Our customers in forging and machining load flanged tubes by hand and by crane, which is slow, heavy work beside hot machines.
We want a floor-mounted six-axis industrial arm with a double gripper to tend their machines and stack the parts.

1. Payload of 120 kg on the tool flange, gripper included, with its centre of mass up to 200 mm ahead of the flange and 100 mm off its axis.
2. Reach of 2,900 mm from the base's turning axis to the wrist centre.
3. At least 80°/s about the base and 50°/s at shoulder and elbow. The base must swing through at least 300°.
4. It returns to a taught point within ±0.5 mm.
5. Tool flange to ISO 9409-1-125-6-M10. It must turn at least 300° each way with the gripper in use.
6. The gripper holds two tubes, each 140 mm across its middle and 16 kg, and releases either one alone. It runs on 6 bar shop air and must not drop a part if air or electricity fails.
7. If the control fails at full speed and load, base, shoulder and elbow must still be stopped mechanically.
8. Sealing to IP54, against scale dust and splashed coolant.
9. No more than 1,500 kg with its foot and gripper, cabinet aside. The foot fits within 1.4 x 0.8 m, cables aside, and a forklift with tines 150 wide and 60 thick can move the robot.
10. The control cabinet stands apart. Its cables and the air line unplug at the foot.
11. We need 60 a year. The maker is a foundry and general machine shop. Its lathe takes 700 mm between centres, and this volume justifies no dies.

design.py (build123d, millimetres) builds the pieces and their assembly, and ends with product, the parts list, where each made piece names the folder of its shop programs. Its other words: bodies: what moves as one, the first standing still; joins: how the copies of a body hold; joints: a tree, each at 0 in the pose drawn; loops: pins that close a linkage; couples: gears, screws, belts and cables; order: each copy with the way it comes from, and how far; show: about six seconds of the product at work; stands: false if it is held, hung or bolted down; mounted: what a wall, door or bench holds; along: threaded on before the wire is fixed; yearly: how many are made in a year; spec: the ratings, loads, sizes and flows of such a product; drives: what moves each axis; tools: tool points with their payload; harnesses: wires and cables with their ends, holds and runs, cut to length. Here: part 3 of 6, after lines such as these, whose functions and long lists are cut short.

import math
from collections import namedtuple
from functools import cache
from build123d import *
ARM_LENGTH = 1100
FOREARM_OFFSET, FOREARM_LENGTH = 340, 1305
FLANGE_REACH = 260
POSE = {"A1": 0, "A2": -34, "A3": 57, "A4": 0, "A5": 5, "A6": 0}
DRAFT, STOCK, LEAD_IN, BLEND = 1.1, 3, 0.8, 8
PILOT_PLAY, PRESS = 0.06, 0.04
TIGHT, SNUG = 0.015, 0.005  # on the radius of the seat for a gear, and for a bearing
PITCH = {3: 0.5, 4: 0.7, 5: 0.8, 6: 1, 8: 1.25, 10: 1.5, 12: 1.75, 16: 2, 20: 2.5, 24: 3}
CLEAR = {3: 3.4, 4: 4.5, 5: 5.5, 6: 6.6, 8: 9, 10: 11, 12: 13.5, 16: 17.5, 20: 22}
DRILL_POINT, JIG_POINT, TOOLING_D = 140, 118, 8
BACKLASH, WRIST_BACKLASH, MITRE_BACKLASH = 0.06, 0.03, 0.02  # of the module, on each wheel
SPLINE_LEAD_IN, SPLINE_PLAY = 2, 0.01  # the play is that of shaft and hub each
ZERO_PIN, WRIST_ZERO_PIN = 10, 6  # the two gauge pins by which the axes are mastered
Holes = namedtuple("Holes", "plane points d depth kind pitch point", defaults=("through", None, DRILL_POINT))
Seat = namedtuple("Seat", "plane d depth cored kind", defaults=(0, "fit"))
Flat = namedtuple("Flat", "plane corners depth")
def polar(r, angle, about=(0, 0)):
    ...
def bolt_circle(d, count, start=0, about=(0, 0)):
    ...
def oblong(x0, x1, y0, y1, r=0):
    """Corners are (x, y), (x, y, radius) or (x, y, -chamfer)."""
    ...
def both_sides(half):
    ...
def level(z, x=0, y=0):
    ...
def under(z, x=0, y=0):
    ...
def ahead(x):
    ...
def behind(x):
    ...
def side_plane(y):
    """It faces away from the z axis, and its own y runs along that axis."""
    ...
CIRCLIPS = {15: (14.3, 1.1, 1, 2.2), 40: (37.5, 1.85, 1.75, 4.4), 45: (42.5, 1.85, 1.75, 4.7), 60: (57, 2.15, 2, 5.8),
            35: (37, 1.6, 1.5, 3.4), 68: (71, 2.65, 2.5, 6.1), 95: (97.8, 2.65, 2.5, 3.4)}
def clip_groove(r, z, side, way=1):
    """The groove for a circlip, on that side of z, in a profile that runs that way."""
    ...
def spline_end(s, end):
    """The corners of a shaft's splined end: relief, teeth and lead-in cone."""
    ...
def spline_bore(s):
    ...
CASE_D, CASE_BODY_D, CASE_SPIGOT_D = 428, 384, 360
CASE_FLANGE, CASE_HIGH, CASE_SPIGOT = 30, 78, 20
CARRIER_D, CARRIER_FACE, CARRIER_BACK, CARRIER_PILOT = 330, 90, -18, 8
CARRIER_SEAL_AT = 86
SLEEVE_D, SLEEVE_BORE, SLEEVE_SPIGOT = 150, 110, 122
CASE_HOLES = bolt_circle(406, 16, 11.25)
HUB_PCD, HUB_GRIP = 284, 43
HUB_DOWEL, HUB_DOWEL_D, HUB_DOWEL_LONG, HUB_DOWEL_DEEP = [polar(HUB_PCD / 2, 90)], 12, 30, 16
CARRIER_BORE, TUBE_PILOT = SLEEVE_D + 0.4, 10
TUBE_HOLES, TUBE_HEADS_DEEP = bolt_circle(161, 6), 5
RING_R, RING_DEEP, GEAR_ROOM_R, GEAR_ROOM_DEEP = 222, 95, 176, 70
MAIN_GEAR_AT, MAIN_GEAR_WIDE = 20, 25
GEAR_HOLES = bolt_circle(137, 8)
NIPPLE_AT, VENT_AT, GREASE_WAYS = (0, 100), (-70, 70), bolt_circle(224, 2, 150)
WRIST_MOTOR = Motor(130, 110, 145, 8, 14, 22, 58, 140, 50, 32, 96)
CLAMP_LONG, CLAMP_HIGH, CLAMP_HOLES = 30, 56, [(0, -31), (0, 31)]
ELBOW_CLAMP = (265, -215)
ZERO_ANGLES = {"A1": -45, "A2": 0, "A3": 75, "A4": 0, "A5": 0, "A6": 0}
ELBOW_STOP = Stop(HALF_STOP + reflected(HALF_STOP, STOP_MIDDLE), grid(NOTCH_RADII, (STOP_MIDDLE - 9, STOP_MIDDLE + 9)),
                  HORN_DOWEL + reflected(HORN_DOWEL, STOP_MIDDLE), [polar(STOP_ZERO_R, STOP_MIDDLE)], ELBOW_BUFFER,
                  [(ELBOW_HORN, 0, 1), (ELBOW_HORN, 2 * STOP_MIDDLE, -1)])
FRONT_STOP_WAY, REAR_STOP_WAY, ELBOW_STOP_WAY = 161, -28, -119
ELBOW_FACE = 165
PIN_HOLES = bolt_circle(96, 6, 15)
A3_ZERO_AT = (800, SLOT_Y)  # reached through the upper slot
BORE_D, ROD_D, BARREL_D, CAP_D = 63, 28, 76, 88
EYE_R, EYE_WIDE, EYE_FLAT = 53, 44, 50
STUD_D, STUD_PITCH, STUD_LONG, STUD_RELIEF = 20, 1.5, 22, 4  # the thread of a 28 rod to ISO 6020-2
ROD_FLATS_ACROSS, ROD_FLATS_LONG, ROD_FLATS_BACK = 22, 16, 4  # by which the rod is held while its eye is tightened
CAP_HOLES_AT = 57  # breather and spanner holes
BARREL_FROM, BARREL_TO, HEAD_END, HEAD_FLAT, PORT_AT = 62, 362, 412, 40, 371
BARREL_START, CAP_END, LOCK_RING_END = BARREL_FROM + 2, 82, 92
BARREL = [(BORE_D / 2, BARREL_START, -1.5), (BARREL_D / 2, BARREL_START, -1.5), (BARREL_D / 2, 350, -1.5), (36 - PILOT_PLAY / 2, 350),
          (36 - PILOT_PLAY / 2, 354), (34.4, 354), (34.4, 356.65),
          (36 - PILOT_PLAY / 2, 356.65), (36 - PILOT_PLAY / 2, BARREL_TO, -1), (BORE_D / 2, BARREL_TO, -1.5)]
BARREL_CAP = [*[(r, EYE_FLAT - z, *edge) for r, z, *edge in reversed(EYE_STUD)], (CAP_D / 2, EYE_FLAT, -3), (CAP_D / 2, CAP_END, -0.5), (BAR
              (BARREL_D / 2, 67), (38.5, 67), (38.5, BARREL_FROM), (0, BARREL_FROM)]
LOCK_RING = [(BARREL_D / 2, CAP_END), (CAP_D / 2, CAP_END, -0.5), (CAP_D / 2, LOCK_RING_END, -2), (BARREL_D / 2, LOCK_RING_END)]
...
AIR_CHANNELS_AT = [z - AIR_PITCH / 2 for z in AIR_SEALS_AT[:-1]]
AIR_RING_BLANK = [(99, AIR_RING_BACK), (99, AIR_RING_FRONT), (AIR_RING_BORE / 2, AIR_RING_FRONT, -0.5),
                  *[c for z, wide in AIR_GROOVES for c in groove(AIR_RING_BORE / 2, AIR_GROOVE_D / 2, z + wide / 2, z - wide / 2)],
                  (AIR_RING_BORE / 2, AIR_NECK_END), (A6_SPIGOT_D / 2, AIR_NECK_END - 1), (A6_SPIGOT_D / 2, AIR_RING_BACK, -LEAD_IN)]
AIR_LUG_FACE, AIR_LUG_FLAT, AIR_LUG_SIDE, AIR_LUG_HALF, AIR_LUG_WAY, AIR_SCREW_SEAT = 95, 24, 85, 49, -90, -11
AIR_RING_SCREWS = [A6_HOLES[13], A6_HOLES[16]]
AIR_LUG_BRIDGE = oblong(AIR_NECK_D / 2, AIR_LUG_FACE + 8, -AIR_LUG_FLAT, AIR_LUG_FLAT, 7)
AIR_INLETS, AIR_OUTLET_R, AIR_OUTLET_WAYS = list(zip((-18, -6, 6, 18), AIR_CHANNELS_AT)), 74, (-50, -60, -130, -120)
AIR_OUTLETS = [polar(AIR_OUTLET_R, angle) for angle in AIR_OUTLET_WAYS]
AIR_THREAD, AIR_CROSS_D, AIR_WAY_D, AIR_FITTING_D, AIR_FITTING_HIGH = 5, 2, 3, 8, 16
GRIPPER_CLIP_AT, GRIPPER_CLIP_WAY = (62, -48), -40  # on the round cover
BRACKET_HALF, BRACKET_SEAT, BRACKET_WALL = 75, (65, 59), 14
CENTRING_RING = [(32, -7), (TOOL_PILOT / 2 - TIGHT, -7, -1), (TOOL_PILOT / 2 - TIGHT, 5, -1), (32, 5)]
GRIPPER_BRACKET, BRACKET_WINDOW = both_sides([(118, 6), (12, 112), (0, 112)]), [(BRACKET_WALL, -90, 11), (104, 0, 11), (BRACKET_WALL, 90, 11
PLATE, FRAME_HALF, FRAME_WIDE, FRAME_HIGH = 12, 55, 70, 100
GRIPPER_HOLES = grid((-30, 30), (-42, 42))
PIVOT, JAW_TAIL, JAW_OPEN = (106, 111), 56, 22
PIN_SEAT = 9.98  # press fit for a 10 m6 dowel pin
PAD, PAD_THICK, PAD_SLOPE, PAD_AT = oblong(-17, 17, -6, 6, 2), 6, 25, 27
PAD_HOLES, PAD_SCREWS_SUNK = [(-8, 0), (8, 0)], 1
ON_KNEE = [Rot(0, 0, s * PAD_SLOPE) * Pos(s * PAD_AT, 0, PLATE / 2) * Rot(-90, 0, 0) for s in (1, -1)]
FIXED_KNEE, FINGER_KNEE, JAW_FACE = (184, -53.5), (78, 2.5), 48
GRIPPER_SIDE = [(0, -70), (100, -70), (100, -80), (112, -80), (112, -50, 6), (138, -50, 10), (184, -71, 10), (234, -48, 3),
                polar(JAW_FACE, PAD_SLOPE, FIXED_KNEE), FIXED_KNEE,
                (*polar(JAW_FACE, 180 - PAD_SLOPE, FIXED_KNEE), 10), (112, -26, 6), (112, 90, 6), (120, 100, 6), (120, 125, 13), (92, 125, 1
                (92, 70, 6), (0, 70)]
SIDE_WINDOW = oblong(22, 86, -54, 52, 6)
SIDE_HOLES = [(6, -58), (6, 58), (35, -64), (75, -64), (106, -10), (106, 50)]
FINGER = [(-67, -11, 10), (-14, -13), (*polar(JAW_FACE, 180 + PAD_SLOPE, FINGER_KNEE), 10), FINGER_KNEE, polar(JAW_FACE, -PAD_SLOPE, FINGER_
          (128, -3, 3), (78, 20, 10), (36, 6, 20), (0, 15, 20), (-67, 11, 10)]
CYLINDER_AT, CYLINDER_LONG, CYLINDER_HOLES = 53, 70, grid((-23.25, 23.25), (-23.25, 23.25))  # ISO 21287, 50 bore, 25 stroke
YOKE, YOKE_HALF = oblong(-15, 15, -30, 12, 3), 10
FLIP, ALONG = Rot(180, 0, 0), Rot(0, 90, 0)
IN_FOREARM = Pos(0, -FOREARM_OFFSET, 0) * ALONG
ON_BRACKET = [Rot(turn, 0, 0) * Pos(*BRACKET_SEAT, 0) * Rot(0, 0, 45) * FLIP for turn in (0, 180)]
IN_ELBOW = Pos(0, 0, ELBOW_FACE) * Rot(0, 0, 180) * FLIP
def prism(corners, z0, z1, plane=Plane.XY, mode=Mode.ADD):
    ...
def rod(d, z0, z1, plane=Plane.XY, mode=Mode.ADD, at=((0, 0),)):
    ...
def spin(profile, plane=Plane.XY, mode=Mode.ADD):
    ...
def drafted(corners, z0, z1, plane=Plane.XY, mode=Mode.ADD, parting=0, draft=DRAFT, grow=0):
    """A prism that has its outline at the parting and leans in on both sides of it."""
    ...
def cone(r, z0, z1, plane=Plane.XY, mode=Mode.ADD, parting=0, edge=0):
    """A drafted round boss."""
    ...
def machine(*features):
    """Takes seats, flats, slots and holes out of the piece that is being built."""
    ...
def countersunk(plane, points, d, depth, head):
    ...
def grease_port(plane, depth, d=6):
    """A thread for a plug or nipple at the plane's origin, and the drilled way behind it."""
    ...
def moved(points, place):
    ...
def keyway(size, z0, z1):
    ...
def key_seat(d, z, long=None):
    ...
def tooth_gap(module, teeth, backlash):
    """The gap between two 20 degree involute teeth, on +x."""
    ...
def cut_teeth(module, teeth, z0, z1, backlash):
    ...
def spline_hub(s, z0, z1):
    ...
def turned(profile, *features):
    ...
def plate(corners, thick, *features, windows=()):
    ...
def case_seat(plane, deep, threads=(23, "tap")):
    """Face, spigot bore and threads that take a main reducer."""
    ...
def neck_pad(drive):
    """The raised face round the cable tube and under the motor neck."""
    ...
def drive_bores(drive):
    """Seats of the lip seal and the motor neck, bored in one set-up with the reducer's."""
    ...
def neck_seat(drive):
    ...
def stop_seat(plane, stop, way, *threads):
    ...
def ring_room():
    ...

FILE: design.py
# ================================================================ balancer
BARREL_CAP_CUTS = [Holes(side_plane(-CAP_D / 2), [(0, CAP_HOLES_AT)], 6, 8, "tap"), Holes(side_plane(-CAP_D / 2), [(0, CAP_HOLES_AT)], 3, 24, "blind"),
                   Holes(level(BARREL_FROM), [(0, -23)], 3, 5, "blind")]  # breather
CAP_SPANNER_HOLES = [Holes(plane, [(0, CAP_HOLES_AT)], 6, 4, "blind") for plane in (ahead(CAP_D / 2), behind(-CAP_D / 2))]  # for a pin spanner
ROD_FLATS = [Flat(plane, oblong(-ROD_D / 2, ROD_D / 2, ROD_LENGTH - ROD_FLATS_BACK - ROD_FLATS_LONG, ROD_LENGTH - ROD_FLATS_BACK), (ROD_D - ROD_FLATS_ACROSS) / 2)
             for plane in (ahead(ROD_FLATS_ACROSS / 2), behind(-ROD_FLATS_ACROSS / 2))]
HEAD_TOP, HEAD_BOTTOM = side_plane(-HEAD_FLAT), side_plane(HEAD_FLAT)
BARREL_HEAD_CUTS = {"top": [Flat(HEAD_TOP, oblong(-22, 22, MANIFOLD_FROM - 1, HEAD_END + 1), 4), Holes(HEAD_TOP, [(0, PORT_AT)], 8, 20),
                            Holes(HEAD_TOP, MANIFOLD_HOLES, 8, 15, "tap")],
                    "bottom": [Flat(HEAD_BOTTOM, oblong(-22, 22, MANIFOLD_FROM - 1, HEAD_END + 1), 4),
                               Holes(HEAD_BOTTOM, [(0, PORT_AT)], 12, 20, "tap through", 1.5)]}
EYE_CUTS = [Flat(ahead(EYE_FLAT), oblong(-20, 20, -24, 24), EYE_R - EYE_FLAT),
            Holes(ahead(EYE_FLAT), [(0, 0)], STUD_D, 26, "tap through", STUD_PITCH)]
EYE_NIPPLE = Holes(Plane(Rot(0, 0, -60) * ahead(EYE_R).location), [(0, 0)], 10, 27, "tap through", 1)
PISTON_THREAD = Holes(level(PISTON_LONG), [(0, 0)], 20, 30, "tap")  # blind, so that no oil passes along it
FRONT_PIN_CUTS = [Holes(level(14), PIN_HOLES, CLEAR[8], 14), Holes(level(14), bolt_circle(96, 2, 45), 8, 14, "tap through")]  # with two jacking threads
LOCK_RING_CUTS = [Holes(Plane(Rot(0, 0, turn) * ahead(CAP_D / 2).location), [(0, (CAP_END + LOCK_RING_END) / 2 - 0.5)], 5, 3, "blind")
                  for turn in (0, 90, 180, 270)]  # for a pin spanner
REAR_PIN_CUTS = [Holes(level(45), CAP_HOLES, 6, 13, "tap")]
TIE_THREAD = Holes(under(-REAR_PIN_DEEP), [(0, 0)], 16, 28, "tap")
PIN_CAP_CUTS = [Holes(level(38), CAP_HOLES, CLEAR[6], 38), Holes(level(38), CAP_HOLES, 11, 9, "flat"), Holes(level(38), CAP_RIM_HOLES, 8, 8, "blind")]
MANIFOLD_FOOT, MANIFOLD_TOP = Plane((0, -HEAD_FLAT, 0), (-1, 0, 0), (0, 1, 0)), side_plane(-HEAD_FLAT - MANIFOLD_HIGH)
MANIFOLD_CUTS = {"foot": [Holes(MANIFOLD_FOOT, [(0, PORT_AT)] + MANIFOLD_HOLES, 9, 60), Holes(MANIFOLD_FOOT, [(0, PORT_AT)], 15, 1.5, "flat")],
                 "top": [Holes(MANIFOLD_TOP, [(0, PORT_AT)] + MANIFOLD_HOLES, 9, 60), Holes(MANIFOLD_TOP, [(0, PORT_AT)], 10, 11, "tap", 1)],
                 "accumulator port": [Holes(under(MANIFOLD_FROM), [(0, ACCUMULATOR_UP)], 18, 15, "tap", 1.5)],
                 "gauge port": [Holes(behind(-MANIFOLD_HALF), [(GAUGE_UP, PORT_AT)], 12, 13, "tap", 1.5)]}


def make_barrel():
    return turned(BARREL)


def make_barrel_cap():
    return turned(BARREL_CAP, *BARREL_CAP_CUTS, *CAP_SPANNER_HOLES)

def make_lock_ring():
    return turned(LOCK_RING, *LOCK_RING_CUTS)


def make_thrust_ring():
    return turned(THRUST_RING)


def make_barrel_head():
    return turned(BARREL_HEAD, *sum(BARREL_HEAD_CUTS.values(), []))


def make_piston():
    return turned(PISTON, PISTON_THREAD)


def make_piston_rod():
    return turned(PISTON_ROD, *ROD_FLATS)


def make_balancer_eye():
    return turned(BALANCER_EYE, *EYE_CUTS, EYE_NIPPLE)


def make_front_pin():
    return turned(FRONT_PIN, *FRONT_PIN_CUTS)


def make_rear_pin():
    return turned(REAR_PIN, *REAR_PIN_CUTS, TIE_THREAD)


def make_pin_cap():
    return turned(PIN_CAP, *PIN_CAP_CUTS)


def make_manifold():
    with BuildPart() as block:
        prism(oblong(-MANIFOLD_HALF, MANIFOLD_HALF, -HEAD_FLAT - MANIFOLD_HIGH, -HEAD_FLAT), MANIFOLD_FROM, MANIFOLD_TO)
        machine(*sum(MANIFOLD_CUTS.values(), []))
    return block.part


# ================================================================ elbow housing and forearm
WRIST_MOTOR_PLACES = {axis: Pos(*polar(WRIST_CENTRES, way), GEARBOX_BACK) for axis, way in WRIST_MOTOR_WAYS.items()}
GEARBOX_SECTION = [(GEARBOX_TOP - 6, -GEARBOX_HALF), (-160, -GEARBOX_HALF, 60), (GEARBOX_BOTTOM + 6, -90), (GEARBOX_BOTTOM + 6, 104),
                   (-160, GEARBOX_HALF, 60), (GEARBOX_TOP - 6, GEARBOX_HALF)]
GEARBOX_SIDE = [(GEARBOX_BACK - 5, GEARBOX_TOP, 8), (GEARBOX_FRONT + 2, GEARBOX_TOP, 10), (GEARBOX_FRONT + 19, GEARBOX_BOTTOM, 16),
                (GEARBOX_BACK + 20, GEARBOX_BOTTOM, 16), (GEARBOX_BACK + 20, -160, 20), (GEARBOX_BACK - 5, -188, 8)]
ELBOW_SECTION = [*GEARBOX_SECTION[:3], (200, -90), (200, 104), *GEARBOX_SECTION[3:]]


def elbow_web():
    """A slab takes the two blends, and is then trimmed to the web's outline."""
    with BuildPart() as web:
        prism(oblong(0, 400, GEARBOX_TOP - 30, 190), WEB_BACK, GEARBOX_HALF + 2)
        drafted(GEARBOX_SIDE, WEB_BACK - 2 * WEB_BLEND, WEB_BACK + 10, grow=-0.2)
        fillet(web.edges(Select.NEW), WEB_BLEND)
        prism(ELBOW_SECTION, 0, 400, Plane.YZ, Mode.INTERSECT)
        drafted(ELBOW_APRON, WEB_BACK + 10, ELBOW_FACE, grow=2.8)
        fillet(web.edges(Select.NEW), APRON_BLEND)
        drafted(ELBOW_WEB, 0, ELBOW_FACE + STOCK, mode=Mode.INTERSECT)
    return web.part


@cache
def elbow_form():
    with BuildPart() as form:
        drafted(GEARBOX_SIDE, -GEARBOX_HALF - 2, GEARBOX_HALF + 2)
        prism(ELBOW_SECTION, 0, 400, Plane.YZ, Mode.INTERSECT)
        fillet([e for k in (0, -1) for e in form.edges().group_by(Axis.Z)[k] if e.center().X > 300], BLEND / 2)
        add(elbow_web())
        with BuildPart():
            spin([(0, 270), (130, 270), (153, 286, 10), (153, GEARBOX_FACE + 10), (0, GEARBOX_FACE + 10)], Plane(IN_FOREARM))
            drafted(oblong(200, GEARBOX_FACE + 5, -520, -160), -160, 160, mode=Mode.INTERSECT)
        cone(RING_R + 3, -STOCK, RING_DEEP - STOCK, Plane(IN_ELBOW), parting=ELBOW_FACE, edge=8)
        drafted(ELBOW_APRON, ELBOW_FACE - 56, ELBOW_FACE + STOCK, grow=3)
        neck_pad(IN_ELBOW)
    return form.part


@cache
def elbow_rooms():
    with BuildPart() as gear_room:
        spin([(0, GEARBOX_FLOOR), (GEARBOX_BORE / 2 - STOCK, GEARBOX_FLOOR, 3), (GEARBOX_BORE / 2 - STOCK, GEARBOX_FACE + 20),
              (0, GEARBOX_FACE + 90)], Plane(IN_FOREARM))
        prism(oblong(-118, 118, -112, 148, 25), GEARBOX_FLOOR, GEARBOX_FRONT - 17, Plane(IN_FOREARM))
    with BuildPart() as pocket:
        drafted(oblong(GEARBOX_BACK + 34, GEARBOX_FRONT - 1, -172, GEARBOX_BOTTOM - 16, 14), -GEARBOX_HALF - 40, 90, parting=0)
    return [gear_room.part, pocket.part, IN_ELBOW * ring_room()]


MOTOR_FACES = [Plane(IN_FOREARM * place * FLIP) for place in WRIST_MOTOR_PLACES.values()]
WRIST_MOTOR_HOLES = bolt_circle(WRIST_MOTOR.circle, 4, 45)
GEARBOX_PLANE = Plane(IN_FOREARM).offset(GEARBOX_FACE)
GEARBOX_PORTS = Holes(under(-GEARBOX_HALF, ELBOW_CLAMP[0], -FOREARM_OFFSET), [(0, -40), (0, 40)], 10, 24, "tap through", 1)  # grease in and out
ELBOW_CUTS = {
    "reducer side": [Flat(level(ELBOW_FACE), ELBOW_APRON, STOCK), *case_seat(level(ELBOW_FACE), 24), *drive_bores(IN_ELBOW),
                     *stop_seat(level(ELBOW_FACE), ELBOW_STOP, ELBOW_STOP_WAY, 44, "tap"),
                     Holes(level(112), moved([A3_ZERO_AT], Rot(0, 0, -90 - ZERO_ANGLES["A3"]) * Pos(-ARM_LENGTH, 0)), ZERO_PIN, 15, "ream")],
    "motor side": [*neck_seat(IN_ELBOW), Holes(under(-GEARBOX_HALF, *ELBOW_CLAMP), moved(CLAMP_HOLES, Rot(0, 0, 90)), 6, 16, "tap"), GEARBOX_PORTS],
    "forearm face": [Seat(GEARBOX_PLANE, 310, 6, 240, "face"), Seat(GEARBOX_PLANE.offset(-13), GEARBOX_BORE, 13, 242),
                     Holes(GEARBOX_PLANE, FOREARM_HOLES, 10, 21, "tap")],
    "wrist motors": [Flat(behind(GEARBOX_BACK), oblong(318, 4 - GEARBOX_TOP, -GEARBOX_HALF - 2, GEARBOX_HALF + 2), 5),
                     Flat(behind(GEARBOX_BACK), oblong(180, 320, -GEARBOX_HALF - 2, 34), 5),
                     *[Seat(face.offset(-19), WRIST_MOTOR.spigot, 19) for face in MOTOR_FACES],
                     *[Holes(face, WRIST_MOTOR_HOLES, 8, 13, "tap") for face in MOTOR_FACES]]}


def make_elbow_housing():
    with BuildPart() as housing:
        add(elbow_form())
        for room in elbow_rooms():
            add(room, mode=Mode.SUBTRACT)
        machine(*sum(ELBOW_CUTS.values(), []))
    return housing.part


def wrist_pinion_profile(axis):
    z, long, tip = GEAR_PLANES[axis] - PINION_FROM, PINION_TO - PINION_FROM, WRIST_MODULE * (WRIST_PINION_TEETH[axis] + 2) / 2
    hub = [(19, z + WRIST_GEAR_WIDE, 1), (19, long, -0.5)] if z + WRIST_GEAR_WIDE < long else []
    return [(11, 0, -0.5), (19, 0, -0.5), (19, z, 1), (tip, z), (tip, z + WRIST_GEAR_WIDE), *hub, (11, long, -0.5)]


def wrist_pinion(axis):
    z = GEAR_PLANES[axis] - PINION_FROM
    with BuildPart() as pinion:
        spin(wrist_pinion_profile(axis))
        keyway(PINION_KEYWAY, 0, PINION_TO - PINION_FROM)
        cut_teeth(WRIST_MODULE, WRIST_PINION_TEETH[axis], z, z + WRIST_GEAR_WIDE, WRIST_BACKLASH * WRIST_MODULE)
    return pinion.part


def spur_gear(profile, teeth, key, *features):
    with BuildPart() as gear:
        spin(profile)
        machine(*features)
        keyway(key, 0, max(c[1] for c in profile))
        cut_teeth(WRIST_MODULE, teeth, 0, WRIST_GEAR_WIDE, WRIST_BACKLASH * WRIST_MODULE)
    return gear.part


A5_GEAR_CUTS = [Holes(level(WRIST_GEAR_WIDE), PLIERS_HOLES, 16, WRIST_GEAR_WIDE)]
A6_CLIPS_AT = (GEAR_PLANES["A6"] + 5, GEAR_BEARINGS_AT["A6"] + 15.9)  # gear and bearing lie between two circlips


def seat_d(axis):
    return SHAFTS[axis].d - 2 * SEAT_STEP * bool(SHAFTS[axis].seat)


def bore_r(s):
    return s.d / 2 - s.wall if s.wall else 0


def shaft_profile(axis):
    s = SHAFTS[axis]
    if s.wall:
        r, seat = s.d / 2, seat_d(axis) / 2 + TIGHT
        geared = [(seat, s.start, -SEAT_LEAD_IN[axis]), (seat, s.start + s.seat), (r, s.start + s.seat)]
    else:
        r = s.d / 2 + SNUG
        geared = [(r, s.start, -SEAT_LEAD_IN[axis]), *clip_groove(r, A6_CLIPS_AT[0], -1), *clip_groove(r, A6_CLIPS_AT[1], 1)]
    return [(bore_r(s), s.start), *geared, (r, s.end - s.splines.long - s.splines.relief), *spline_end(s.splines, s.end), (bore_r(s), s.end)]


def splined_shaft(profile, s, start, *features):
    with BuildPart() as shaft:
        spin(profile)
        machine(*features)
        cut_teeth(s.module, s.teeth, start, start + s.long, SPLINE_PLAY)
    return shaft.part


def drive_shaft(axis):
    s = SHAFTS[axis]
    return splined_shaft(shaft_profile(axis), s.splines, s.end - s.splines.long, key_seat(seat_d(axis), s.key))


def make_a4_pinion():
    return wrist_pinion("A4")


def make_a5_pinion():
    return wrist_pinion("A5")


def make_a6_pinion():
    return wrist_pinion("A6")


def make_pinion_washer():
    return turned(PINION_WASHER)


def make_a4_gear():
    return spur_gear(WRIST_GEARS["A4"], WRIST_GEAR_TEETH["A4"], GEAR_KEYWAYS["A4"])


def make_a5_gear():
    return spur_gear(WRIST_GEARS["A5"], WRIST_GEAR_TEETH["A5"], GEAR_KEYWAYS["A5"], *A5_GEAR_CUTS)


def make_a6_gear():
    return spur_gear(WRIST_GEARS["A6"], WRIST_GEAR_TEETH["A6"], GEAR_KEYWAYS["A6"])


def make_a4_shaft():
    return drive_shaft("A4")


def make_a5_shaft():
    return drive_shaft("A5")


def make_a6_shaft():
    return drive_shaft("A6")


def make_muff():
    with BuildPart() as muff:
        spin(MUFF)
        spline_hub(SPINDLE_SPLINES, -MUFF_LONG, 0)
    return muff.part


RAIL_PLANE = side_plane(-RAIL_SEAT)
HOSE_CLIP_PLANE = ahead(HOSE_CLIP_SEAT).shift_origin((HOSE_CLIP_SEAT, 0, HOSE_CLIP_AT))
A4_PORTS = [Plane(Rot(0, 0, turn) * ahead(104).location * Pos(0, A4_PORTS_AT)) for turn in (-40, 40)]  # grease nipple and air vent
A4_SHOULDER = GEAR_BEARINGS_AT["A4"] + 18
FOREARM_CUTS = {
    "gearbox end": [Seat(under(FOREARM_SPIGOT_AT), 262, 6, 76, "face"), Seat(under(358), 87, 358 - FOREARM_SPIGOT_AT, 76, "clear"),
                    Seat(under(A4_SHOULDER), 95 - 2 * SNUG, A4_SHOULDER - FOREARM_SPIGOT_AT, 87)],
    "circlip groove": [Seat(under(GEAR_BEARINGS_AT["A4"]), *CIRCLIPS[95][:2], kind="clear")],
    "flange holes": [Holes(under(GEARBOX_FACE), FOREARM_HOLES, CLEAR[10], FOREARM_FLANGE_THICK)],
    "reducer end": [Seat(level(A4_FACE), 2 * REDUCER_PAD_R + 4, 6, 206, "face"), Seat(level(A4_FACE - A4_PILOT_DEEP), WRIST_SPIGOT_D, A4_PILOT_DEEP, 128),
                    Seat(level(A4_SEAL_AT + A4_SEAL[2]), 90, STOCK, 56, "face"), Seat(level(955), 66, A4_SEAL_AT + A4_SEAL[2] - 955, 56, "clear"),
                    Seat(level(A4_SEAL_AT), *A4_SEAL[1:], 66),
                    Holes(level(A4_FACE), WRIST_CASE_HOLES, 8, 16, "tap"), Holes(level(A4_FACE), [(0, -A4_ZERO_R)], WRIST_ZERO_PIN, 12, "ream")],
    "rail seat": [Flat(RAIL_PLANE, oblong(-40, 40, RAIL_FROM - 2, RAIL_TO + 2), 8), Holes(RAIL_PLANE, [(0, z) for z in RAIL_HOLES], 6, 13, "tap through")],
    "clip seat": [Flat(HOSE_CLIP_PLANE, oblong(-22, 22, -24, 30), 3), Holes(HOSE_CLIP_PLANE, [(0, 0)], 6, 14, "tap through")],
    "grease ports": [hole for port in A4_PORTS for hole in grease_port(port, 40)]}
RAIL = oblong(-RAIL_WIDE / 2, RAIL_WIDE / 2, RAIL_FROM, RAIL_TO, 10)
RAIL_CUTS = [Holes(level(RAIL_HIGH), [(0, z) for z in RAIL_HOLES], CLEAR[6], RAIL_HIGH)]
VALVE_PLATE_CUTS = [Holes(level(VALVE_PLATE_THICK), [(0, z) for z in RAIL_HOLES], CLEAR[6], VALVE_PLATE_THICK),
                    Holes(level(VALVE_PLATE_THICK), moved(VALVE_HOLES, Pos(0, VALVE_AT)), 4, VALVE_PLATE_THICK, "tap through")]


@cache
def forearm_form():
    with BuildPart() as form:
        spin(FOREARM_FORM)
        drafted(oblong(-160, 160, FOREARM_SPIGOT_AT - 5.5, A4_FACE + 5.5), -155, 155, Plane.YZ, Mode.INTERSECT)
        drafted(GAUGE_PAD, -GAUGE_PAD_WIDE / 2, GAUGE_PAD_WIDE / 2, behind(0))
    return form.part


def make_forearm():
    spigot, rim = FOREARM_SPIGOT_D / 2, FOREARM_R + 1
    with BuildPart() as forearm:
        add(forearm_form())
        spin(FOREARM_CORE, mode=Mode.SUBTRACT)
        spin([(spigot - LEAD_IN, FOREARM_SPIGOT_AT), (rim, FOREARM_SPIGOT_AT), (rim, GEARBOX_FACE), (spigot, GEARBOX_FACE),
              (spigot, FOREARM_SPIGOT_AT + LEAD_IN)], mode=Mode.SUBTRACT)
        spin(ring(FLANGE_SEAT_D, 2 * rim, FLANGE_BACK, FLANGE_BACK + 2 * STOCK), mode=Mode.SUBTRACT)
        machine(*sum(FOREARM_CUTS.values(), []))
    return forearm.part


def make_valve_rail():
    return plate(RAIL, RAIL_HIGH, *RAIL_CUTS)


def make_valve_plate():
    return plate(VALVE_PLATE, VALVE_PLATE_THICK, *VALVE_PLATE_CUTS)


# ================================================================ wrist
@cache
def wrist_form():
    with BuildPart() as form:
        rod(2 * WRIST_FLANGE_R, WRIST_BACK - 10, WRIST_FLANGE_FRONT + 10, Plane.YZ)
        drafted(oblong(WRIST_BACK - 5, WRIST_FLANGE_FRONT + 4, -130, 130), -120, 120, mode=Mode.INTERSECT)
        spin([(0, WRIST_FLANGE_FRONT - 5), (WRIST_NECK_R, WRIST_FLANGE_FRONT - 5), (WRIST_NECK_R, -142, 25), (52, -112), (0, -112)], Plane.YZ)
        drafted(oblong(WRIST_BACK + 1, WRIST_BACK + 11, -A4_ZERO_R - 9, -104, 2), -11, 11)  # lug for the gauge pin
        with BuildPart() as tongue:
            drafted(TONGUE, -TONGUE_HALF - 5, TONGUE_HALF)
            fillet(tongue.edges().group_by(Axis.Z)[-1], BLEND / 2)
        spin([(0, DISC_FACE - STOCK), (DISC_R, DISC_FACE - STOCK), (DISC_R + 1, -TONGUE_HALF, 6), (80, 4 - TONGUE_HALF, 4), (76, -44, 6), (0, -44)])
    return form.part


@cache
def wrist_room():
    with BuildPart() as room:
        spin([(0, WRIST_BACK - 60), (38, WRIST_BACK - 35), (38, -168), (42, -160), (42, -60), (41, -36), (40.5, -10), (0, -10)], Plane.YZ)
        spin([(0, DISC_FACE - 40), (41, DISC_FACE - 40), (43, DISC_FACE), (43, 42, 4), (0, 42)])
    return room.part


A5_SEAT = DISC_FACE + WRIST_PILOT
ON_A4_WAY = ALONG * Rot(0, 0, A4_WAY[1])
A4_OUTLET, A5_INLET = Plane(ON_A4_WAY * ahead(WRIST_FLANGE_R).location * Pos(0, -226)), side_plane(-TONGUE[0][1]).shift_origin((-10, -TONGUE[0][1], 0))
WRIST_CUTS = {
    "flange": [Seat(behind(WRIST_BACK), 2 * WRIST_FLANGE_R + 4, 5, 72, "face"),
               Seat(behind(WRIST_BACK + WRIST_PILOT), WRIST_CARRIER_D, WRIST_PILOT, 72),
               Seat(behind(CARTRIDGE_AT), 124, CARTRIDGE_AT - WRIST_BACK - WRIST_PILOT, 72, "clear"),
               Seat(behind(-160), CARTRIDGE_D, -160 - CARTRIDGE_AT, 72),
               Holes(behind(WRIST_BACK + WRIST_PILOT), WRIST_HOLES, CLEAR[8], 44), Holes(behind(CARTRIDGE_AT), CARTRIDGE_HOLES, 6, 12, "tap"),
               Holes(behind(WRIST_BACK + 1), [(A4_ZERO_R, 0)], WRIST_ZERO_PIN, 10, "ream through")],
    "A5 side": [Seat(under(DISC_FACE), 2 * DISC_R + 4, STOCK, 80, "face"), Seat(under(A5_SEAT), WRIST_CARRIER_D, WRIST_PILOT, 80),
                Holes(under(A5_SEAT), A5_HOLES, 10, 18, "tap")],
    "cover side": [Seat(level(TRUNNION_SEAT), 72, TONGUE_HALF - TRUNNION_SEAT, 0, "face"), Holes(level(TRUNNION_SEAT), [(0, 0)], CROSS_BORE, 21, "ream through"),
                   Seat(level(TRUNNION_SEAT - 1), CROSS_BORE, 1, kind="lead-in"), Holes(level(TRUNNION_SEAT), TRUNNION_HOLES, 5, 12, "tap"),
                   Holes(level(TONGUE_HALF), [A5_ZERO_AT], WRIST_ZERO_PIN, 12, "ream")],
    "grease ports": [*grease_port(A4_OUTLET, WRIST_FLANGE_R - A4_WAY[0] + 3), Holes(A5_INLET, [(0, 0)], 10, 14, "tap through", 1),
                     Holes(Plane(ON_A4_WAY * under(WRIST_BACK + WRIST_PILOT).location), [(A4_WAY[0], 0)], 6, 14, "blind", point=JIG_POINT)]}
# The seat of the screw heads is cut from the side by a disc, which stops short of the lug on both sides.
HEAD_SEAT_R, HEAD_SEAT_HIGH, SEAT_CUTTER_D, LUG_GAP = WRIST_NECK_R + 1, 6, 125, 10.5


def make_wrist_body():
    with BuildPart() as body:
        add(wrist_form())
        add(wrist_room(), mode=Mode.SUBTRACT)
        x, y = polar(HEAD_SEAT_R + SEAT_CUTTER_D / 2, LUG_GAP)
        cusp = (x - math.sqrt(SEAT_CUTTER_D ** 2 / 4 - y ** 2), 0)
        with BuildSketch(behind(WRIST_FLANGE_FRONT)):
            Circle(WRIST_FLANGE_R + 10)
            with BuildLine():
                ThreePointArc(polar(HEAD_SEAT_R, LUG_GAP), (-HEAD_SEAT_R, 0), polar(HEAD_SEAT_R, -LUG_GAP))
                for side in (1, -1):
                    TangentArc(polar(HEAD_SEAT_R, side * LUG_GAP), cusp, tangent=polar(1, side * (LUG_GAP - 90)))
            make_face(mode=Mode.SUBTRACT)
        extrude(amount=-HEAD_SEAT_HIGH, mode=Mode.SUBTRACT)
        spin(ring(2 * (WRIST_FLANGE_R - SEAM_DEEP), 2 * WRIST_FLANGE_R + 2, SEAM_AT - SEAM_WIDE, SEAM_AT), Plane.YZ, Mode.SUBTRACT)
        machine(*sum(WRIST_CUTS.values(), []))
    return body.part


@cache
def head_middle():
    """What stands between the two cheeks."""
    with BuildPart() as middle:
        spin([(0, 150), (84, 150), (A6_CASE_D / 2, 172, 6), (A6_CASE_D / 2, A6_FACE + 10), (0, A6_FACE + 10)], Plane.YZ)
        drafted(oblong(100, A6_FACE + 5, -120, 120), -110, 110, mode=Mode.INTERSECT)
        drafted(HEAD_NOSE, -40, 100)
        with BuildPart():
            drafted(oblong(113, 180, -72, 72, 14), CHEEK_OUT + 4, -30)
            prism([(100, 0), (190, 0), (190, -84), (130, CHEEK_OUT), (100, CHEEK_OUT)], -90, 90, Plane.XZ, Mode.INTERSECT)
    return middle.part


@cache
def head_form():
    with BuildPart() as form:
        add(head_middle())
        cone(CHEEK_R + 3, CHEEK_OUT - STOCK, CHEEK_IN)
        drafted(oblong(90, 130, -72, 72), CHEEK_OUT + 4, CHEEK_IN)
        drafted(OVAL, OVAL_IN, OVAL_OUT + STOCK, grow=4)
        drafted(oblong(-106, -50, 6, 42, 18), *A5_LUG)  # lug for the gauge pin
        drafted(oblong(130, 174, 60, A6_PAD_Y + STOCK, 4), -22, 22)  # pad for the A6 gauge
    return form.part


@cache
def head_rooms():
    with BuildPart() as gear_room:
        drafted(oblong(-59, CROSS_CENTRES + 47, -59, 59, 59), OVAL_FLOOR, OVAL_OUT + STOCK, parting=OVAL_OUT + STOCK)
    with BuildPart() as ring:
        cone(WRIST_SPIGOT_D / 2 - 2, CHEEK_OUT - 35, CHEEK_IN)
    with BuildPart() as barrel:
        spin([(0, CROSS_CENTRES), (28, CROSS_CENTRES), (28, 134), (66, 142, 6), (76, 162), (76, A6_FACE + 25), (0, A6_FACE + 70)], Plane.YZ)
        spin([(0, -29), (27, -29, 3), (27, 42), (0, 42)], level(0, CROSS_CENTRES))
    return [gear_room.part, ring.part, barrel.part]


NOSE_SLOPE = math.degrees(math.atan2(HEAD_NOSE[1][1] - HEAD_NOSE[0][1], HEAD_NOSE[1][0] - HEAD_NOSE[0][0]))
A6_INLET = Plane(Pos(*polar(26, -NOSE_SLOPE, HEAD_NOSE[-1])) * Rot(0, 0, -NOSE_SLOPE) * Rot(90, 0, 0))

HEAD_CUTS = {
    "grease port": [Holes(A6_INLET, [(0, 0)], 10, 15, "tap through", 1)],
    "A5 side": [Seat(under(CHEEK_OUT), 2 * CHEEK_R + 6, STOCK, 204, "face"), Seat(under(CHEEK_IN), WRIST_SPIGOT_D, CHEEK_IN - CHEEK_OUT, 204),
                Holes(under(CHEEK_OUT), WRIST_CASE_HOLES, 8, 20, "tap")],
    "cover side": [Flat(level(OVAL_OUT), oblong(-76, 158, -76, 76), STOCK),
                   Seat(level(CHEEK_BEARING_AT), 100 - 2 * SNUG, OVAL_FLOOR - CHEEK_BEARING_AT),
                   Seat(level(OVAL_IN - 1), 93, CHEEK_BEARING_AT - OVAL_IN + 1, 0, "clear"),
                   Seat(level(SLEEVE_SEAT, CROSS_CENTRES), 80, OVAL_FLOOR - SLEEVE_SEAT, 0, "face"),
                   Holes(level(SLEEVE_SEAT, CROSS_CENTRES), [(0, 0)], CROSS_BORE, 43, "ream through"),
                   Holes(level(SLEEVE_SEAT, CROSS_CENTRES), HEAD_SLEEVE_HOLES, 6, 14, "tap"),
                   Holes(level(OVAL_OUT), OVAL_HOLES, 4, 12, "tap"), Holes(level(A5_LUG[1]), [A5_ZERO_AT], WRIST_ZERO_PIN, A5_LUG[1] - A5_LUG[0], "ream through")],
    "gauge pad": [Flat(side_plane(A6_PAD_Y), oblong(-180, -128, -26, 26), STOCK + 1), Holes(side_plane(A6_PAD_Y), A6_PAD_HOLES, WRIST_ZERO_PIN, 10, "ream")],
    "A6 face": [Seat(ahead(A6_FACE), A6_CASE_D + 4, 5, 148, "face"), Seat(ahead(A6_FACE - 36), A6_SPIGOT_D, 36, 148),
                Holes(ahead(A6_FACE), A6_HOLES, 6, 13, "tap")]}


def make_wrist_head():
    with BuildPart() as head:
        add(head_form())
        for room in head_rooms():
            add(room, mode=Mode.SUBTRACT)
        machine(*sum(HEAD_CUTS.values(), []))
    return head.part


BEVEL_SLEEVE_CUTS = [Holes(under(-230), CARTRIDGE_HOLES, CLEAR[6], 10)]
SPINDLE_KEY = -43
CROSS_THREAD = Holes(level(CROSS_END), [(0, 0)], 6, 13, "tap")
CROSS_SEATS = [key_seat(SMALL_MITRE.bore, CROSS_KEYS[0]), key_seat(SMALL_MITRE.bore, CROSS_KEYS[1], WHEEL_KEY_LONG + 5)]
CROSS_SLEEVE_CUTS = [Holes(under(TRUNNION_SEAT), TRUNNION_HOLES, CLEAR[5], SLEEVE_SEAT - TRUNNION_SEAT)]
HEAD_SLEEVE_CUTS = [Holes(level(SLEEVE_SEAT + SLEEVE_FLANGE), HEAD_SLEEVE_HOLES, CLEAR[6], SLEEVE_FLANGE)]
OVAL_COVER_CUTS = [Holes(level(COVER_THICK), OVAL_HOLES, CLEAR[4], COVER_THICK), Holes(level(COVER_THICK), OVAL_HOLES, 9, 4.5, "sink"),
                   Holes(level(COVER_THICK), [OVAL_PLUG], 10, COVER_THICK, "tap through", 1)]
ROUND_COVER_CUTS = [Holes(under(0), WRIST_CASE_HOLES, CLEAR[8], 10)]
A5_OUTLET = Holes(level(ROUND_COVER[-1][1]), [(0, 0)], 10, 12, "tap through", 1)
GRIPPER_CLIP_THREAD = Holes(level(ROUND_COVER[-1][1]), [GRIPPER_CLIP_AT], 6, 12, "tap through")
TOOL_FLANGE_CUTS = [Holes(level(0), TOOL_HOLES, 10, 19, "tap"), Holes(level(0), TOOL_DOWEL, 10, 12, "ream"),
                    Holes(level(0), FLANGE_HOLES, CLEAR[10], 28), Holes(level(0), FLANGE_HOLES, 17, 12, "flat")]
A6_OUTLET = level(-TOOL_PILOT_DEEP, *polar(*A6_WAY))
TOOL_GREASE_WAY = grease_port(A6_OUTLET, 21)
TOOL_AIR_THREADS = Holes(level(0), AIR_OUTLETS, AIR_THREAD, 5, "tap")
TOOL_AIR_WAYS = [Holes(level(0), [at], AIR_WAY_D, AIR_CROSS_D / 2 - z, "blind", point=JIG_POINT) for at, z in zip(AIR_OUTLETS, AIR_CHANNELS_AT)]
TOOL_CROSS_WAYS = [hole for angle, z in zip(AIR_OUTLET_WAYS, AIR_CHANNELS_AT) for mouth in [Plane(Rot(0, 0, angle) * ahead(TRACK_D / 2).location)]
                   for hole in (Holes(mouth, [(0, z)], AIR_CROSS_D, TRACK_D / 2 - AIR_OUTLET_R, "blind", point=JIG_POINT),
                                Holes(mouth, [(0, z)], AIR_CROSS_D + 0.6, 1, "sink"))]
AIR_RING_HOLES = moved(AIR_RING_SCREWS, Rot(0, 0, -AIR_LUG_WAY))
AIR_RING_CUTS = [Holes(level(AIR_RING_FRONT), AIR_RING_HOLES, CLEAR[6], AIR_RING_FRONT - AIR_RING_BACK),
                 Holes(level(AIR_RING_FRONT), AIR_RING_HOLES, 11, AIR_RING_FRONT - AIR_SCREW_SEAT, "flat")]
AIR_RING_PORTS = [Holes(ahead(AIR_LUG_FACE), AIR_INLETS, AIR_THREAD, 8, "tap"), Holes(ahead(AIR_LUG_FACE), AIR_INLETS, AIR_CROSS_D, 17.5)]


def cross_gear_profile(teeth):
    tip = WRIST_MODULE * (teeth + 2) / 2
    return [(7.5 - 2 * SNUG, 0, -0.5), (tip, 0), (tip, WRIST_GEAR_WIDE), (7.5 - 2 * SNUG, WRIST_GEAR_WIDE, -0.5)]


def make_bevel_sleeve():
    return turned(BEVEL_SLEEVE, *BEVEL_SLEEVE_CUTS)


def make_bevel_spindle():
    with BuildPart() as spindle:
        spin(BEVEL_SPINDLE)
        machine(key_seat(LARGE_MITRE.bore, SPINDLE_KEY))
        spline_hub(SHAFTS["A5"].splines, BEVEL_SPINDLE[0][1], SOCKET_END)
    return spindle.part


def make_a6_spindle():
    return splined_shaft(A6_SPINDLE, SPINDLE_SPLINES, SPINDLE_END, key_seat(SMALL_MITRE.bore, -CROSS_KEYS[0]))


def make_cross_sleeve():
    return turned(CROSS_SLEEVE, *CROSS_SLEEVE_CUTS)


def make_head_sleeve():
    return turned(HEAD_SLEEVE, *HEAD_SLEEVE_CUTS)


def make_cross_spacer():
    return turned(CROSS_SPACER)


def make_cross_shaft():
    return turned(CROSS_SHAFT, *CROSS_SEATS, CROSS_THREAD)


def make_cross_wheel():
    return spur_gear(cross_gear_profile(CROSS_TEETH[0]), CROSS_TEETH[0], SHAFT_KEYWAY)


def make_cross_pinion():
    return spur_gear(cross_gear_profile(CROSS_TEETH[1]), CROSS_TEETH[1], SHAFT_KEYWAY)


def make_oval_cover():
    return plate(OVAL, COVER_THICK, *OVAL_COVER_CUTS)


def make_round_cover():
    return turned(ROUND_COVER, *ROUND_COVER_CUTS, A5_OUTLET, GRIPPER_CLIP_THREAD)


def make_tool_flange():
    return turned(TOOL_FLANGE, *TOOL_FLANGE_CUTS, *TOOL_GREASE_WAY, TOOL_AIR_THREADS, *TOOL_AIR_WAYS, *TOOL_CROSS_WAYS)


def air_ring_outline(d):
    """A circle with the lug."""
    corner = d / math.sqrt(2)
    return both_sides([(AIR_LUG_FACE, AIR_LUG_FLAT), (AIR_LUG_SIDE, AIR_LUG_HALF, 4), (corner - AIR_LUG_HALF, AIR_LUG_HALF, 11),
                       (0, corner, d / 2), (-corner, 0, d / 2)])


def make_air_ring():
    with BuildPart() as air_ring:
        prism(air_ring_outline(AIR_NECK_D), AIR_RING_BACK, AIR_NECK_END)
        prism(AIR_LUG_BRIDGE, AIR_RING_BACK, AIR_NECK_END, mode=Mode.SUBTRACT)
        prism(air_ring_outline(AIR_RING_D), AIR_NECK_END, AIR_RING_FRONT)
        spin(AIR_RING_BLANK, mode=Mode.INTERSECT)
        machine(*AIR_RING_CUTS, *AIR_RING_PORTS)
    return air_ring.part


def make_centring_ring():
    return turned(CENTRING_RING)


# ================================================================ gripper
BRACKET_CUTS = {"foot": [Seat(behind(CENTRING_RING[-1][1]), TOOL_PILOT - 4 * TIGHT, CENTRING_RING[-1][1]), Holes(behind(0), TOOL_HOLES, CLEAR[10], BRACKET_WALL),
                         Holes(behind(0), moved(TOOL_DOWEL, Rot(0, 0, 180)), 10, BRACKET_WALL + 3, "ream through"),
                         Holes(behind(0), AIR_OUTLETS, AIR_FITTING_D + 2, BRACKET_WALL)],  # for the air fittings
                "ridge": [Holes(ahead(118), TOOL_HOLES, 18, 118 - BRACKET_WALL, "flat")]}  # ways for screws and key
SLOPE_CUTS = [Holes(Plane(place * ahead(0).location), GRIPPER_HOLES, 8, 16, "tap through") for place in ON_BRACKET]


def edge_threads(stations):
    """Threads in the two side edges of a frame plate."""
    return [Holes(Plane((0, s * FRAME_HALF, PLATE / 2), (1, 0, 0), (0, s, 0)), [(x, 0) for x in stations], 5, 10, "tap") for s in (1, -1)]


FRAME_BASE, FRAME_BACK, FRAME_DECK = (oblong(a, b, -FRAME_HALF, FRAME_HALF)
                                      for a, b in ((-FRAME_WIDE, FRAME_WIDE), (PLATE, FRAME_HIGH), (-80, FRAME_WIDE)))
FRAME_BASE_CUTS = [Holes(level(PLATE), GRIPPER_HOLES, CLEAR[8], PLATE), *edge_threads([y for _, y in SIDE_HOLES[:2]])]
FRAME_BACK_CUTS = [Holes(level(PLATE, CYLINDER_AT), CYLINDER_HOLES, CLEAR[8], PLATE), *edge_threads([x for x, _ in SIDE_HOLES[2:4]])]
FRAME_DECK_CUTS = edge_threads([y for _, y in SIDE_HOLES[4:]])
GRIPPER_SIDE_CUTS = [Holes(level(PLATE), SIDE_HOLES, CLEAR[5], PLATE), Holes(level(PLATE), [PIVOT], PIN_SEAT, PLATE, "ream through")]
FINGER_CUTS = [Holes(level(PLATE), [(0, 0)], 10.1, PLATE, "ream through"), Holes(level(PLATE), [(-JAW_TAIL, 0)], PIN_SEAT, PLATE, "ream through")]
KNEES = [Pos(*FIXED_KNEE), Pos(*FINGER_KNEE) * Rot(0, 0, 180)]
SIDE_THREADS, FINGER_THREADS = ([Holes(Plane(knee * place), PAD_HOLES, 3, 6.5, "tap") for place in ON_KNEE] for knee in KNEES)
PAD_CUTS = countersunk(level(PAD_THICK), PAD_HOLES, CLEAR[3], PAD_THICK, 6.72 + 2 * PAD_SCREWS_SUNK)
YOKE_SLOT = oblong(-9.5, 7.5, -5.05, 5.05, 5.05)
YOKE_CUTS = [Holes(Plane((0, YOKE[0][1], YOKE_HALF), (1, 0, 0), (0, -1, 0)), [(0, 0)], 10, 17, "tap")]


def make_gripper_bracket():
    with BuildPart() as bracket:
        prism(GRIPPER_BRACKET, -BRACKET_HALF, BRACKET_HALF)
        prism(BRACKET_WINDOW, -BRACKET_HALF, BRACKET_HALF, mode=Mode.SUBTRACT)
        machine(*sum(BRACKET_CUTS.values(), []), *SLOPE_CUTS)
    return bracket.part


def make_gripper_base():
    return plate(FRAME_BASE, PLATE, *FRAME_BASE_CUTS)


def make_gripper_back():
    return plate(FRAME_BACK, PLATE, *FRAME_BACK_CUTS)


def make_gripper_deck():
    return plate(FRAME_DECK, PLATE, *FRAME_DECK_CUTS)


def make_gripper_side():
    return plate(GRIPPER_SIDE, PLATE, *GRIPPER_SIDE_CUTS, *SIDE_THREADS, windows=[SIDE_WINDOW])


def make_finger():
    return plate(FINGER, PLATE, *FINGER_CUTS, *FINGER_THREADS)


def make_yoke():
    return plate(YOKE, 2 * YOKE_HALF, *YOKE_CUTS, windows=[YOKE_SLOT])


def make_jaw_pad():
    return plate(PAD, PAD_THICK, *PAD_CUTS)


# ================================================================ bought units and standard parts
def thread(d, start, end, male=False, pitch=None):
    return {"male": male, "d": d, "pitch": pitch or PITCH[d], "from": list(start), "to": list(end)}


def threads_of(*features):
    return [thread(f.d, f.plane.from_local_coords((*p, 0)), f.plane.from_local_coords((*p, -f.depth)), pitch=f.pitch)
            for f in features if isinstance(f, Holes) and "tap" in f.kind for p in f.points]


def ring(bore, d, z0, z1, edge=0):
    return [(bore / 2, z0), (d / 2, z0, -edge), (d / 2, z1, -edge), (bore / 2, z1)]


def collar(r, z0, z1):
    return [(r, z0), (r + 4, z0), (r + 4, z1), (r, z1)]


def make_reducer_case():
    bore, spigot = CARRIER_D / 2 + 0.2, (CASE_SPIGOT_D - PILOT_PLAY) / 2
    with BuildPart() as case:
        spin([(bore, -CASE_SPIGOT), (spigot, -CASE_SPIGOT, -1), (spigot, -14), (176.8, -14), (176.8, -9), (spigot, -9), (spigot, 0),
              (CASE_D / 2, 0, -1), (CASE_D / 2, CASE_FLANGE, -1),
              (CASE_BODY_D / 2, CASE_FLANGE), (CASE_BODY_D / 2, CASE_HIGH, -2), (bore, CASE_HIGH), *collar(bore, 60.05, 19.95)])
        pocket = prism(oblong(195, 230, -25, 25, 8), 12, CASE_FLANGE, mode=Mode.PRIVATE)
        with PolarLocations(0, len(CASE_HOLES)):
            add(pocket, mode=Mode.SUBTRACT)
        machine(Holes(level(CASE_FLANGE), CASE_HOLES, CLEAR[12], CASE_FLANGE))
    return case.part


CARRIER_CUTS = [Holes(level(CARRIER_FACE), bolt_circle(HUB_PCD, 18), 16, 30, "tap"), Holes(level(CARRIER_FACE), HUB_DOWEL, HUB_DOWEL_D, HUB_DOWEL_DEEP, "flat"),
                Holes(level(CARRIER_FACE), TUBE_HOLES, 5, 11, "tap"), Holes(under(CARRIER_BACK), TUBE_HOLES, 5, 11, "tap"),
                Holes(level(CARRIER_FACE), GREASE_WAYS, 8, CARRIER_FACE - CARRIER_BACK)]
INPUT_CUTS = [Holes(level(MAIN_GEAR_AT), GEAR_HOLES, 8, 18, "tap")]


def make_reducer_carrier():
    body = ring(CARRIER_BORE, CARRIER_D - PILOT_PLAY, CARRIER_BACK, CARRIER_FACE, 1)
    groove = [(body[1][0] - deep, CARRIER_SEAL_AT + z) for deep, z in ((0, -1.7), (2, -1.7), (2, 1.7), (0, 1.7))]
    return turned([*body[:2], *collar(body[1][0], 20, 60), *groove, *body[2:], *collar(body[0][0], 41.1, 30.9)], *CARRIER_CUTS)


def make_reducer_input():
    spigot = (SLEEVE_SPIGOT - PILOT_PLAY) / 2
    return turned([(SLEEVE_BORE / 2, -70), (SLEEVE_D / 2, -70), *collar(SLEEVE_D / 2, -41, -31), (SLEEVE_D / 2, MAIN_GEAR_AT), (spigot, MAIN_GEAR_AT),
                   (spigot, MAIN_GEAR_AT + 6, -1), (SLEEVE_BORE / 2, MAIN_GEAR_AT + 6)], *INPUT_CUTS)


def wrist_case(carrier, spigot, flange, z0, face, thick, z1, holes, screw):
    bore, spigot = carrier / 2 + 0.2, (spigot - PILOT_PLAY) / 2
    nose = [(spigot, face + thick), (spigot, z1, -1)] if z1 > face + thick else []
    return turned([(bore, z0), (spigot, z0, -1), (spigot, face), (flange / 2, face, -0.5), (flange / 2, face + thick, -0.5), *nose, (bore, z1)],
                  Holes(level(face + thick), holes, CLEAR[screw], thick))


A4_CARRIER_FACE = FOREARM_LENGTH + WRIST_BACK + WRIST_PILOT - A4_FACE
A4_CARRIER_CUTS = [Holes(level(A4_CARRIER_FACE), WRIST_HOLES, 8, 19, "tap"), Holes(level(A4_CARRIER_FACE), [polar(*A4_WAY)], 6, A4_CARRIER_FACE + 28)]
A5_SCREW_SEAT, A5_BACK = 136, 148
A6_CARRIER_FACE = FLANGE_REACH + TOOL_FLANGE[0][1]
A6_CARRIER_CUTS = [Holes(level(A6_CARRIER_FACE), FLANGE_HOLES, 10, 18, "tap"), Holes(level(A6_CARRIER_FACE), [polar(*A6_WAY)], 6, A6_CARRIER_FACE - 167)]


def make_a4_case():
    return wrist_case(WRIST_CARRIER_D, WRIST_SPIGOT_D, WRIST_CASE_D, -30, 0, WRIST_CASE_FLANGE, 26, WRIST_CASE_HOLES, 8)


def make_a4_carrier():
    return turned(ring(60.4, WRIST_CARRIER_D - PILOT_PLAY, -28, A4_CARRIER_FACE, 0.5) + collar(30.2, 5.05, -5.05), *A4_CARRIER_CUTS)


def make_a4_input():
    with BuildPart() as sleeve:
        bore = spline_bore(SHAFTS["A4"].splines) / 2
        spin([(bore, -77, -2.5), (30, -77, -2), *collar(30, -5, 5), (30, 30), (25, 30), (25, -12), (18, -12), (18, -32, -3),
              (23.5, -32), (23.5, -40), (bore, -40)])
        spline_hub(SHAFTS["A4"].splines, -77, -40)
    return sleeve.part


def make_a5_case():
    back = WRIST_CASE_FLANGE - CHEEK_OUT
    with BuildPart() as case:
        add(wrist_case(WRIST_CARRIER_D, WRIST_SPIGOT_D, WRIST_CASE_D, 92, -CHEEK_OUT, WRIST_CASE_FLANGE, back, WRIST_CASE_HOLES, 8))
        spin(ring(40.4, WRIST_SPIGOT_D, A5_BACK + 0.4, back))
        machine(Holes(level(back), moved(A5_HOLES, Rot(0, 0, POSE["A5"])), 18, 4), Holes(level(back), moved([polar(*A5_WAY)], Rot(0, 0, POSE["A5"])), 12, 4))
    return case.part


def make_a5_carrier():
    return turned(ring(40.4, WRIST_CARRIER_D - PILOT_PLAY, -A5_SEAT, A5_BACK, 0.5), Holes(level(A5_BACK), A5_HOLES, CLEAR[10], A5_BACK + A5_SEAT),
                  Holes(level(A5_BACK), A5_HOLES, 18, A5_BACK - A5_SCREW_SEAT, "flat"), Holes(level(A5_BACK), [polar(*A5_WAY)], 6, A5_BACK + A5_SEAT))


def make_a5_input():
    m = LARGE_MITRE
    return turned([(0, m.front), (m.bore / 2 + TIGHT, m.front, -0.5), (m.bore / 2 + TIGHT, m.back + 0.3), (20, m.back + 0.3), (20, m.back + SHIM),
                   (24, m.back + SHIM), (24, 78), (20, 78), (20, 152), (0, 152)], key_seat(m.bore, -SPINDLE_KEY))


def make_a6_case():
    return wrist_case(A6_CARRIER_D, A6_SPIGOT_D, A6_CASE_D, 165, A6_FACE, A6_FLANGE, 225, A6_HOLES, 6)


def make_a6_carrier():
    return turned(ring(24.4, A6_CARRIER_D - PILOT_PLAY, 167, A6_CARRIER_FACE, 0.5) + collar(12.2, CROSS_CENTRES + 105.1, CROSS_CENTRES + 94.9),
                  *A6_CARRIER_CUTS)


def make_a6_input():
    m = SMALL_MITRE
    return turned([(0, m.front - 1), (m.bore / 2 + TIGHT, m.front - 1, -0.5), (m.bore / 2 + TIGHT, m.back + SHIM), (12, m.back + SHIM),
                   *collar(12, 95, 105), (12, 130), (0, 130)], key_seat(m.bore, CROSS_KEYS[0]))


def mitre_gear(m):
    """The apex of the pitch cone is the origin, and the hub points to +z."""
    r, s = m.module * m.teeth / 2, math.sqrt(0.5)
    far = r / s
    toe = 1 - m.face / far

    def cone_point(height, size):
        return ((r + height * s) * size, (r - height * s) * size)

    with BuildPart() as gear:
        heel = cone_point(-2.2 * m.module, 1)
        spin([(m.bore / 2, m.front + 1), (2 * r * toe - m.front - 1, m.front + 1), cone_point(m.module, toe), cone_point(m.module, 1), heel,
              (m.hub / 2, heel[1]), (m.hub / 2, m.back), (m.bore / 2, m.back)])
        gap = tooth_gap(m.module, m.teeth / s, MITRE_BACKLASH * m.module)
        cutter = loft([Plane((0, 0, 2 * r * k), (s, 0, -s), (s, 0, s)) * scale(gap, k, about=(0, 0, 0), mode=Mode.PRIVATE).face()
                       for k in (toe - 0.08, 1.05)], ruled=True, mode=Mode.PRIVATE)
        with PolarLocations(0, m.teeth):
            add(cutter, mode=Mode.SUBTRACT)
        keyway(m.keyway, m.front, m.back)
    return gear.part


def motor_section(m):
    half, flute = m.square / 2 - 1, m.circle / math.sqrt(8) - m.screw - 1
    side = [(half, -flute, -2), (half, -flute * 0.6), (half - 2, -flute * 0.55), (half - 2, flute * 0.55), (half, flute * 0.6), (half, flute, -2),
            (flute, flute, m.screw)]
    return [corner for k in range(4) for corner in moved(side, Rot(0, 0, 90 * k))]
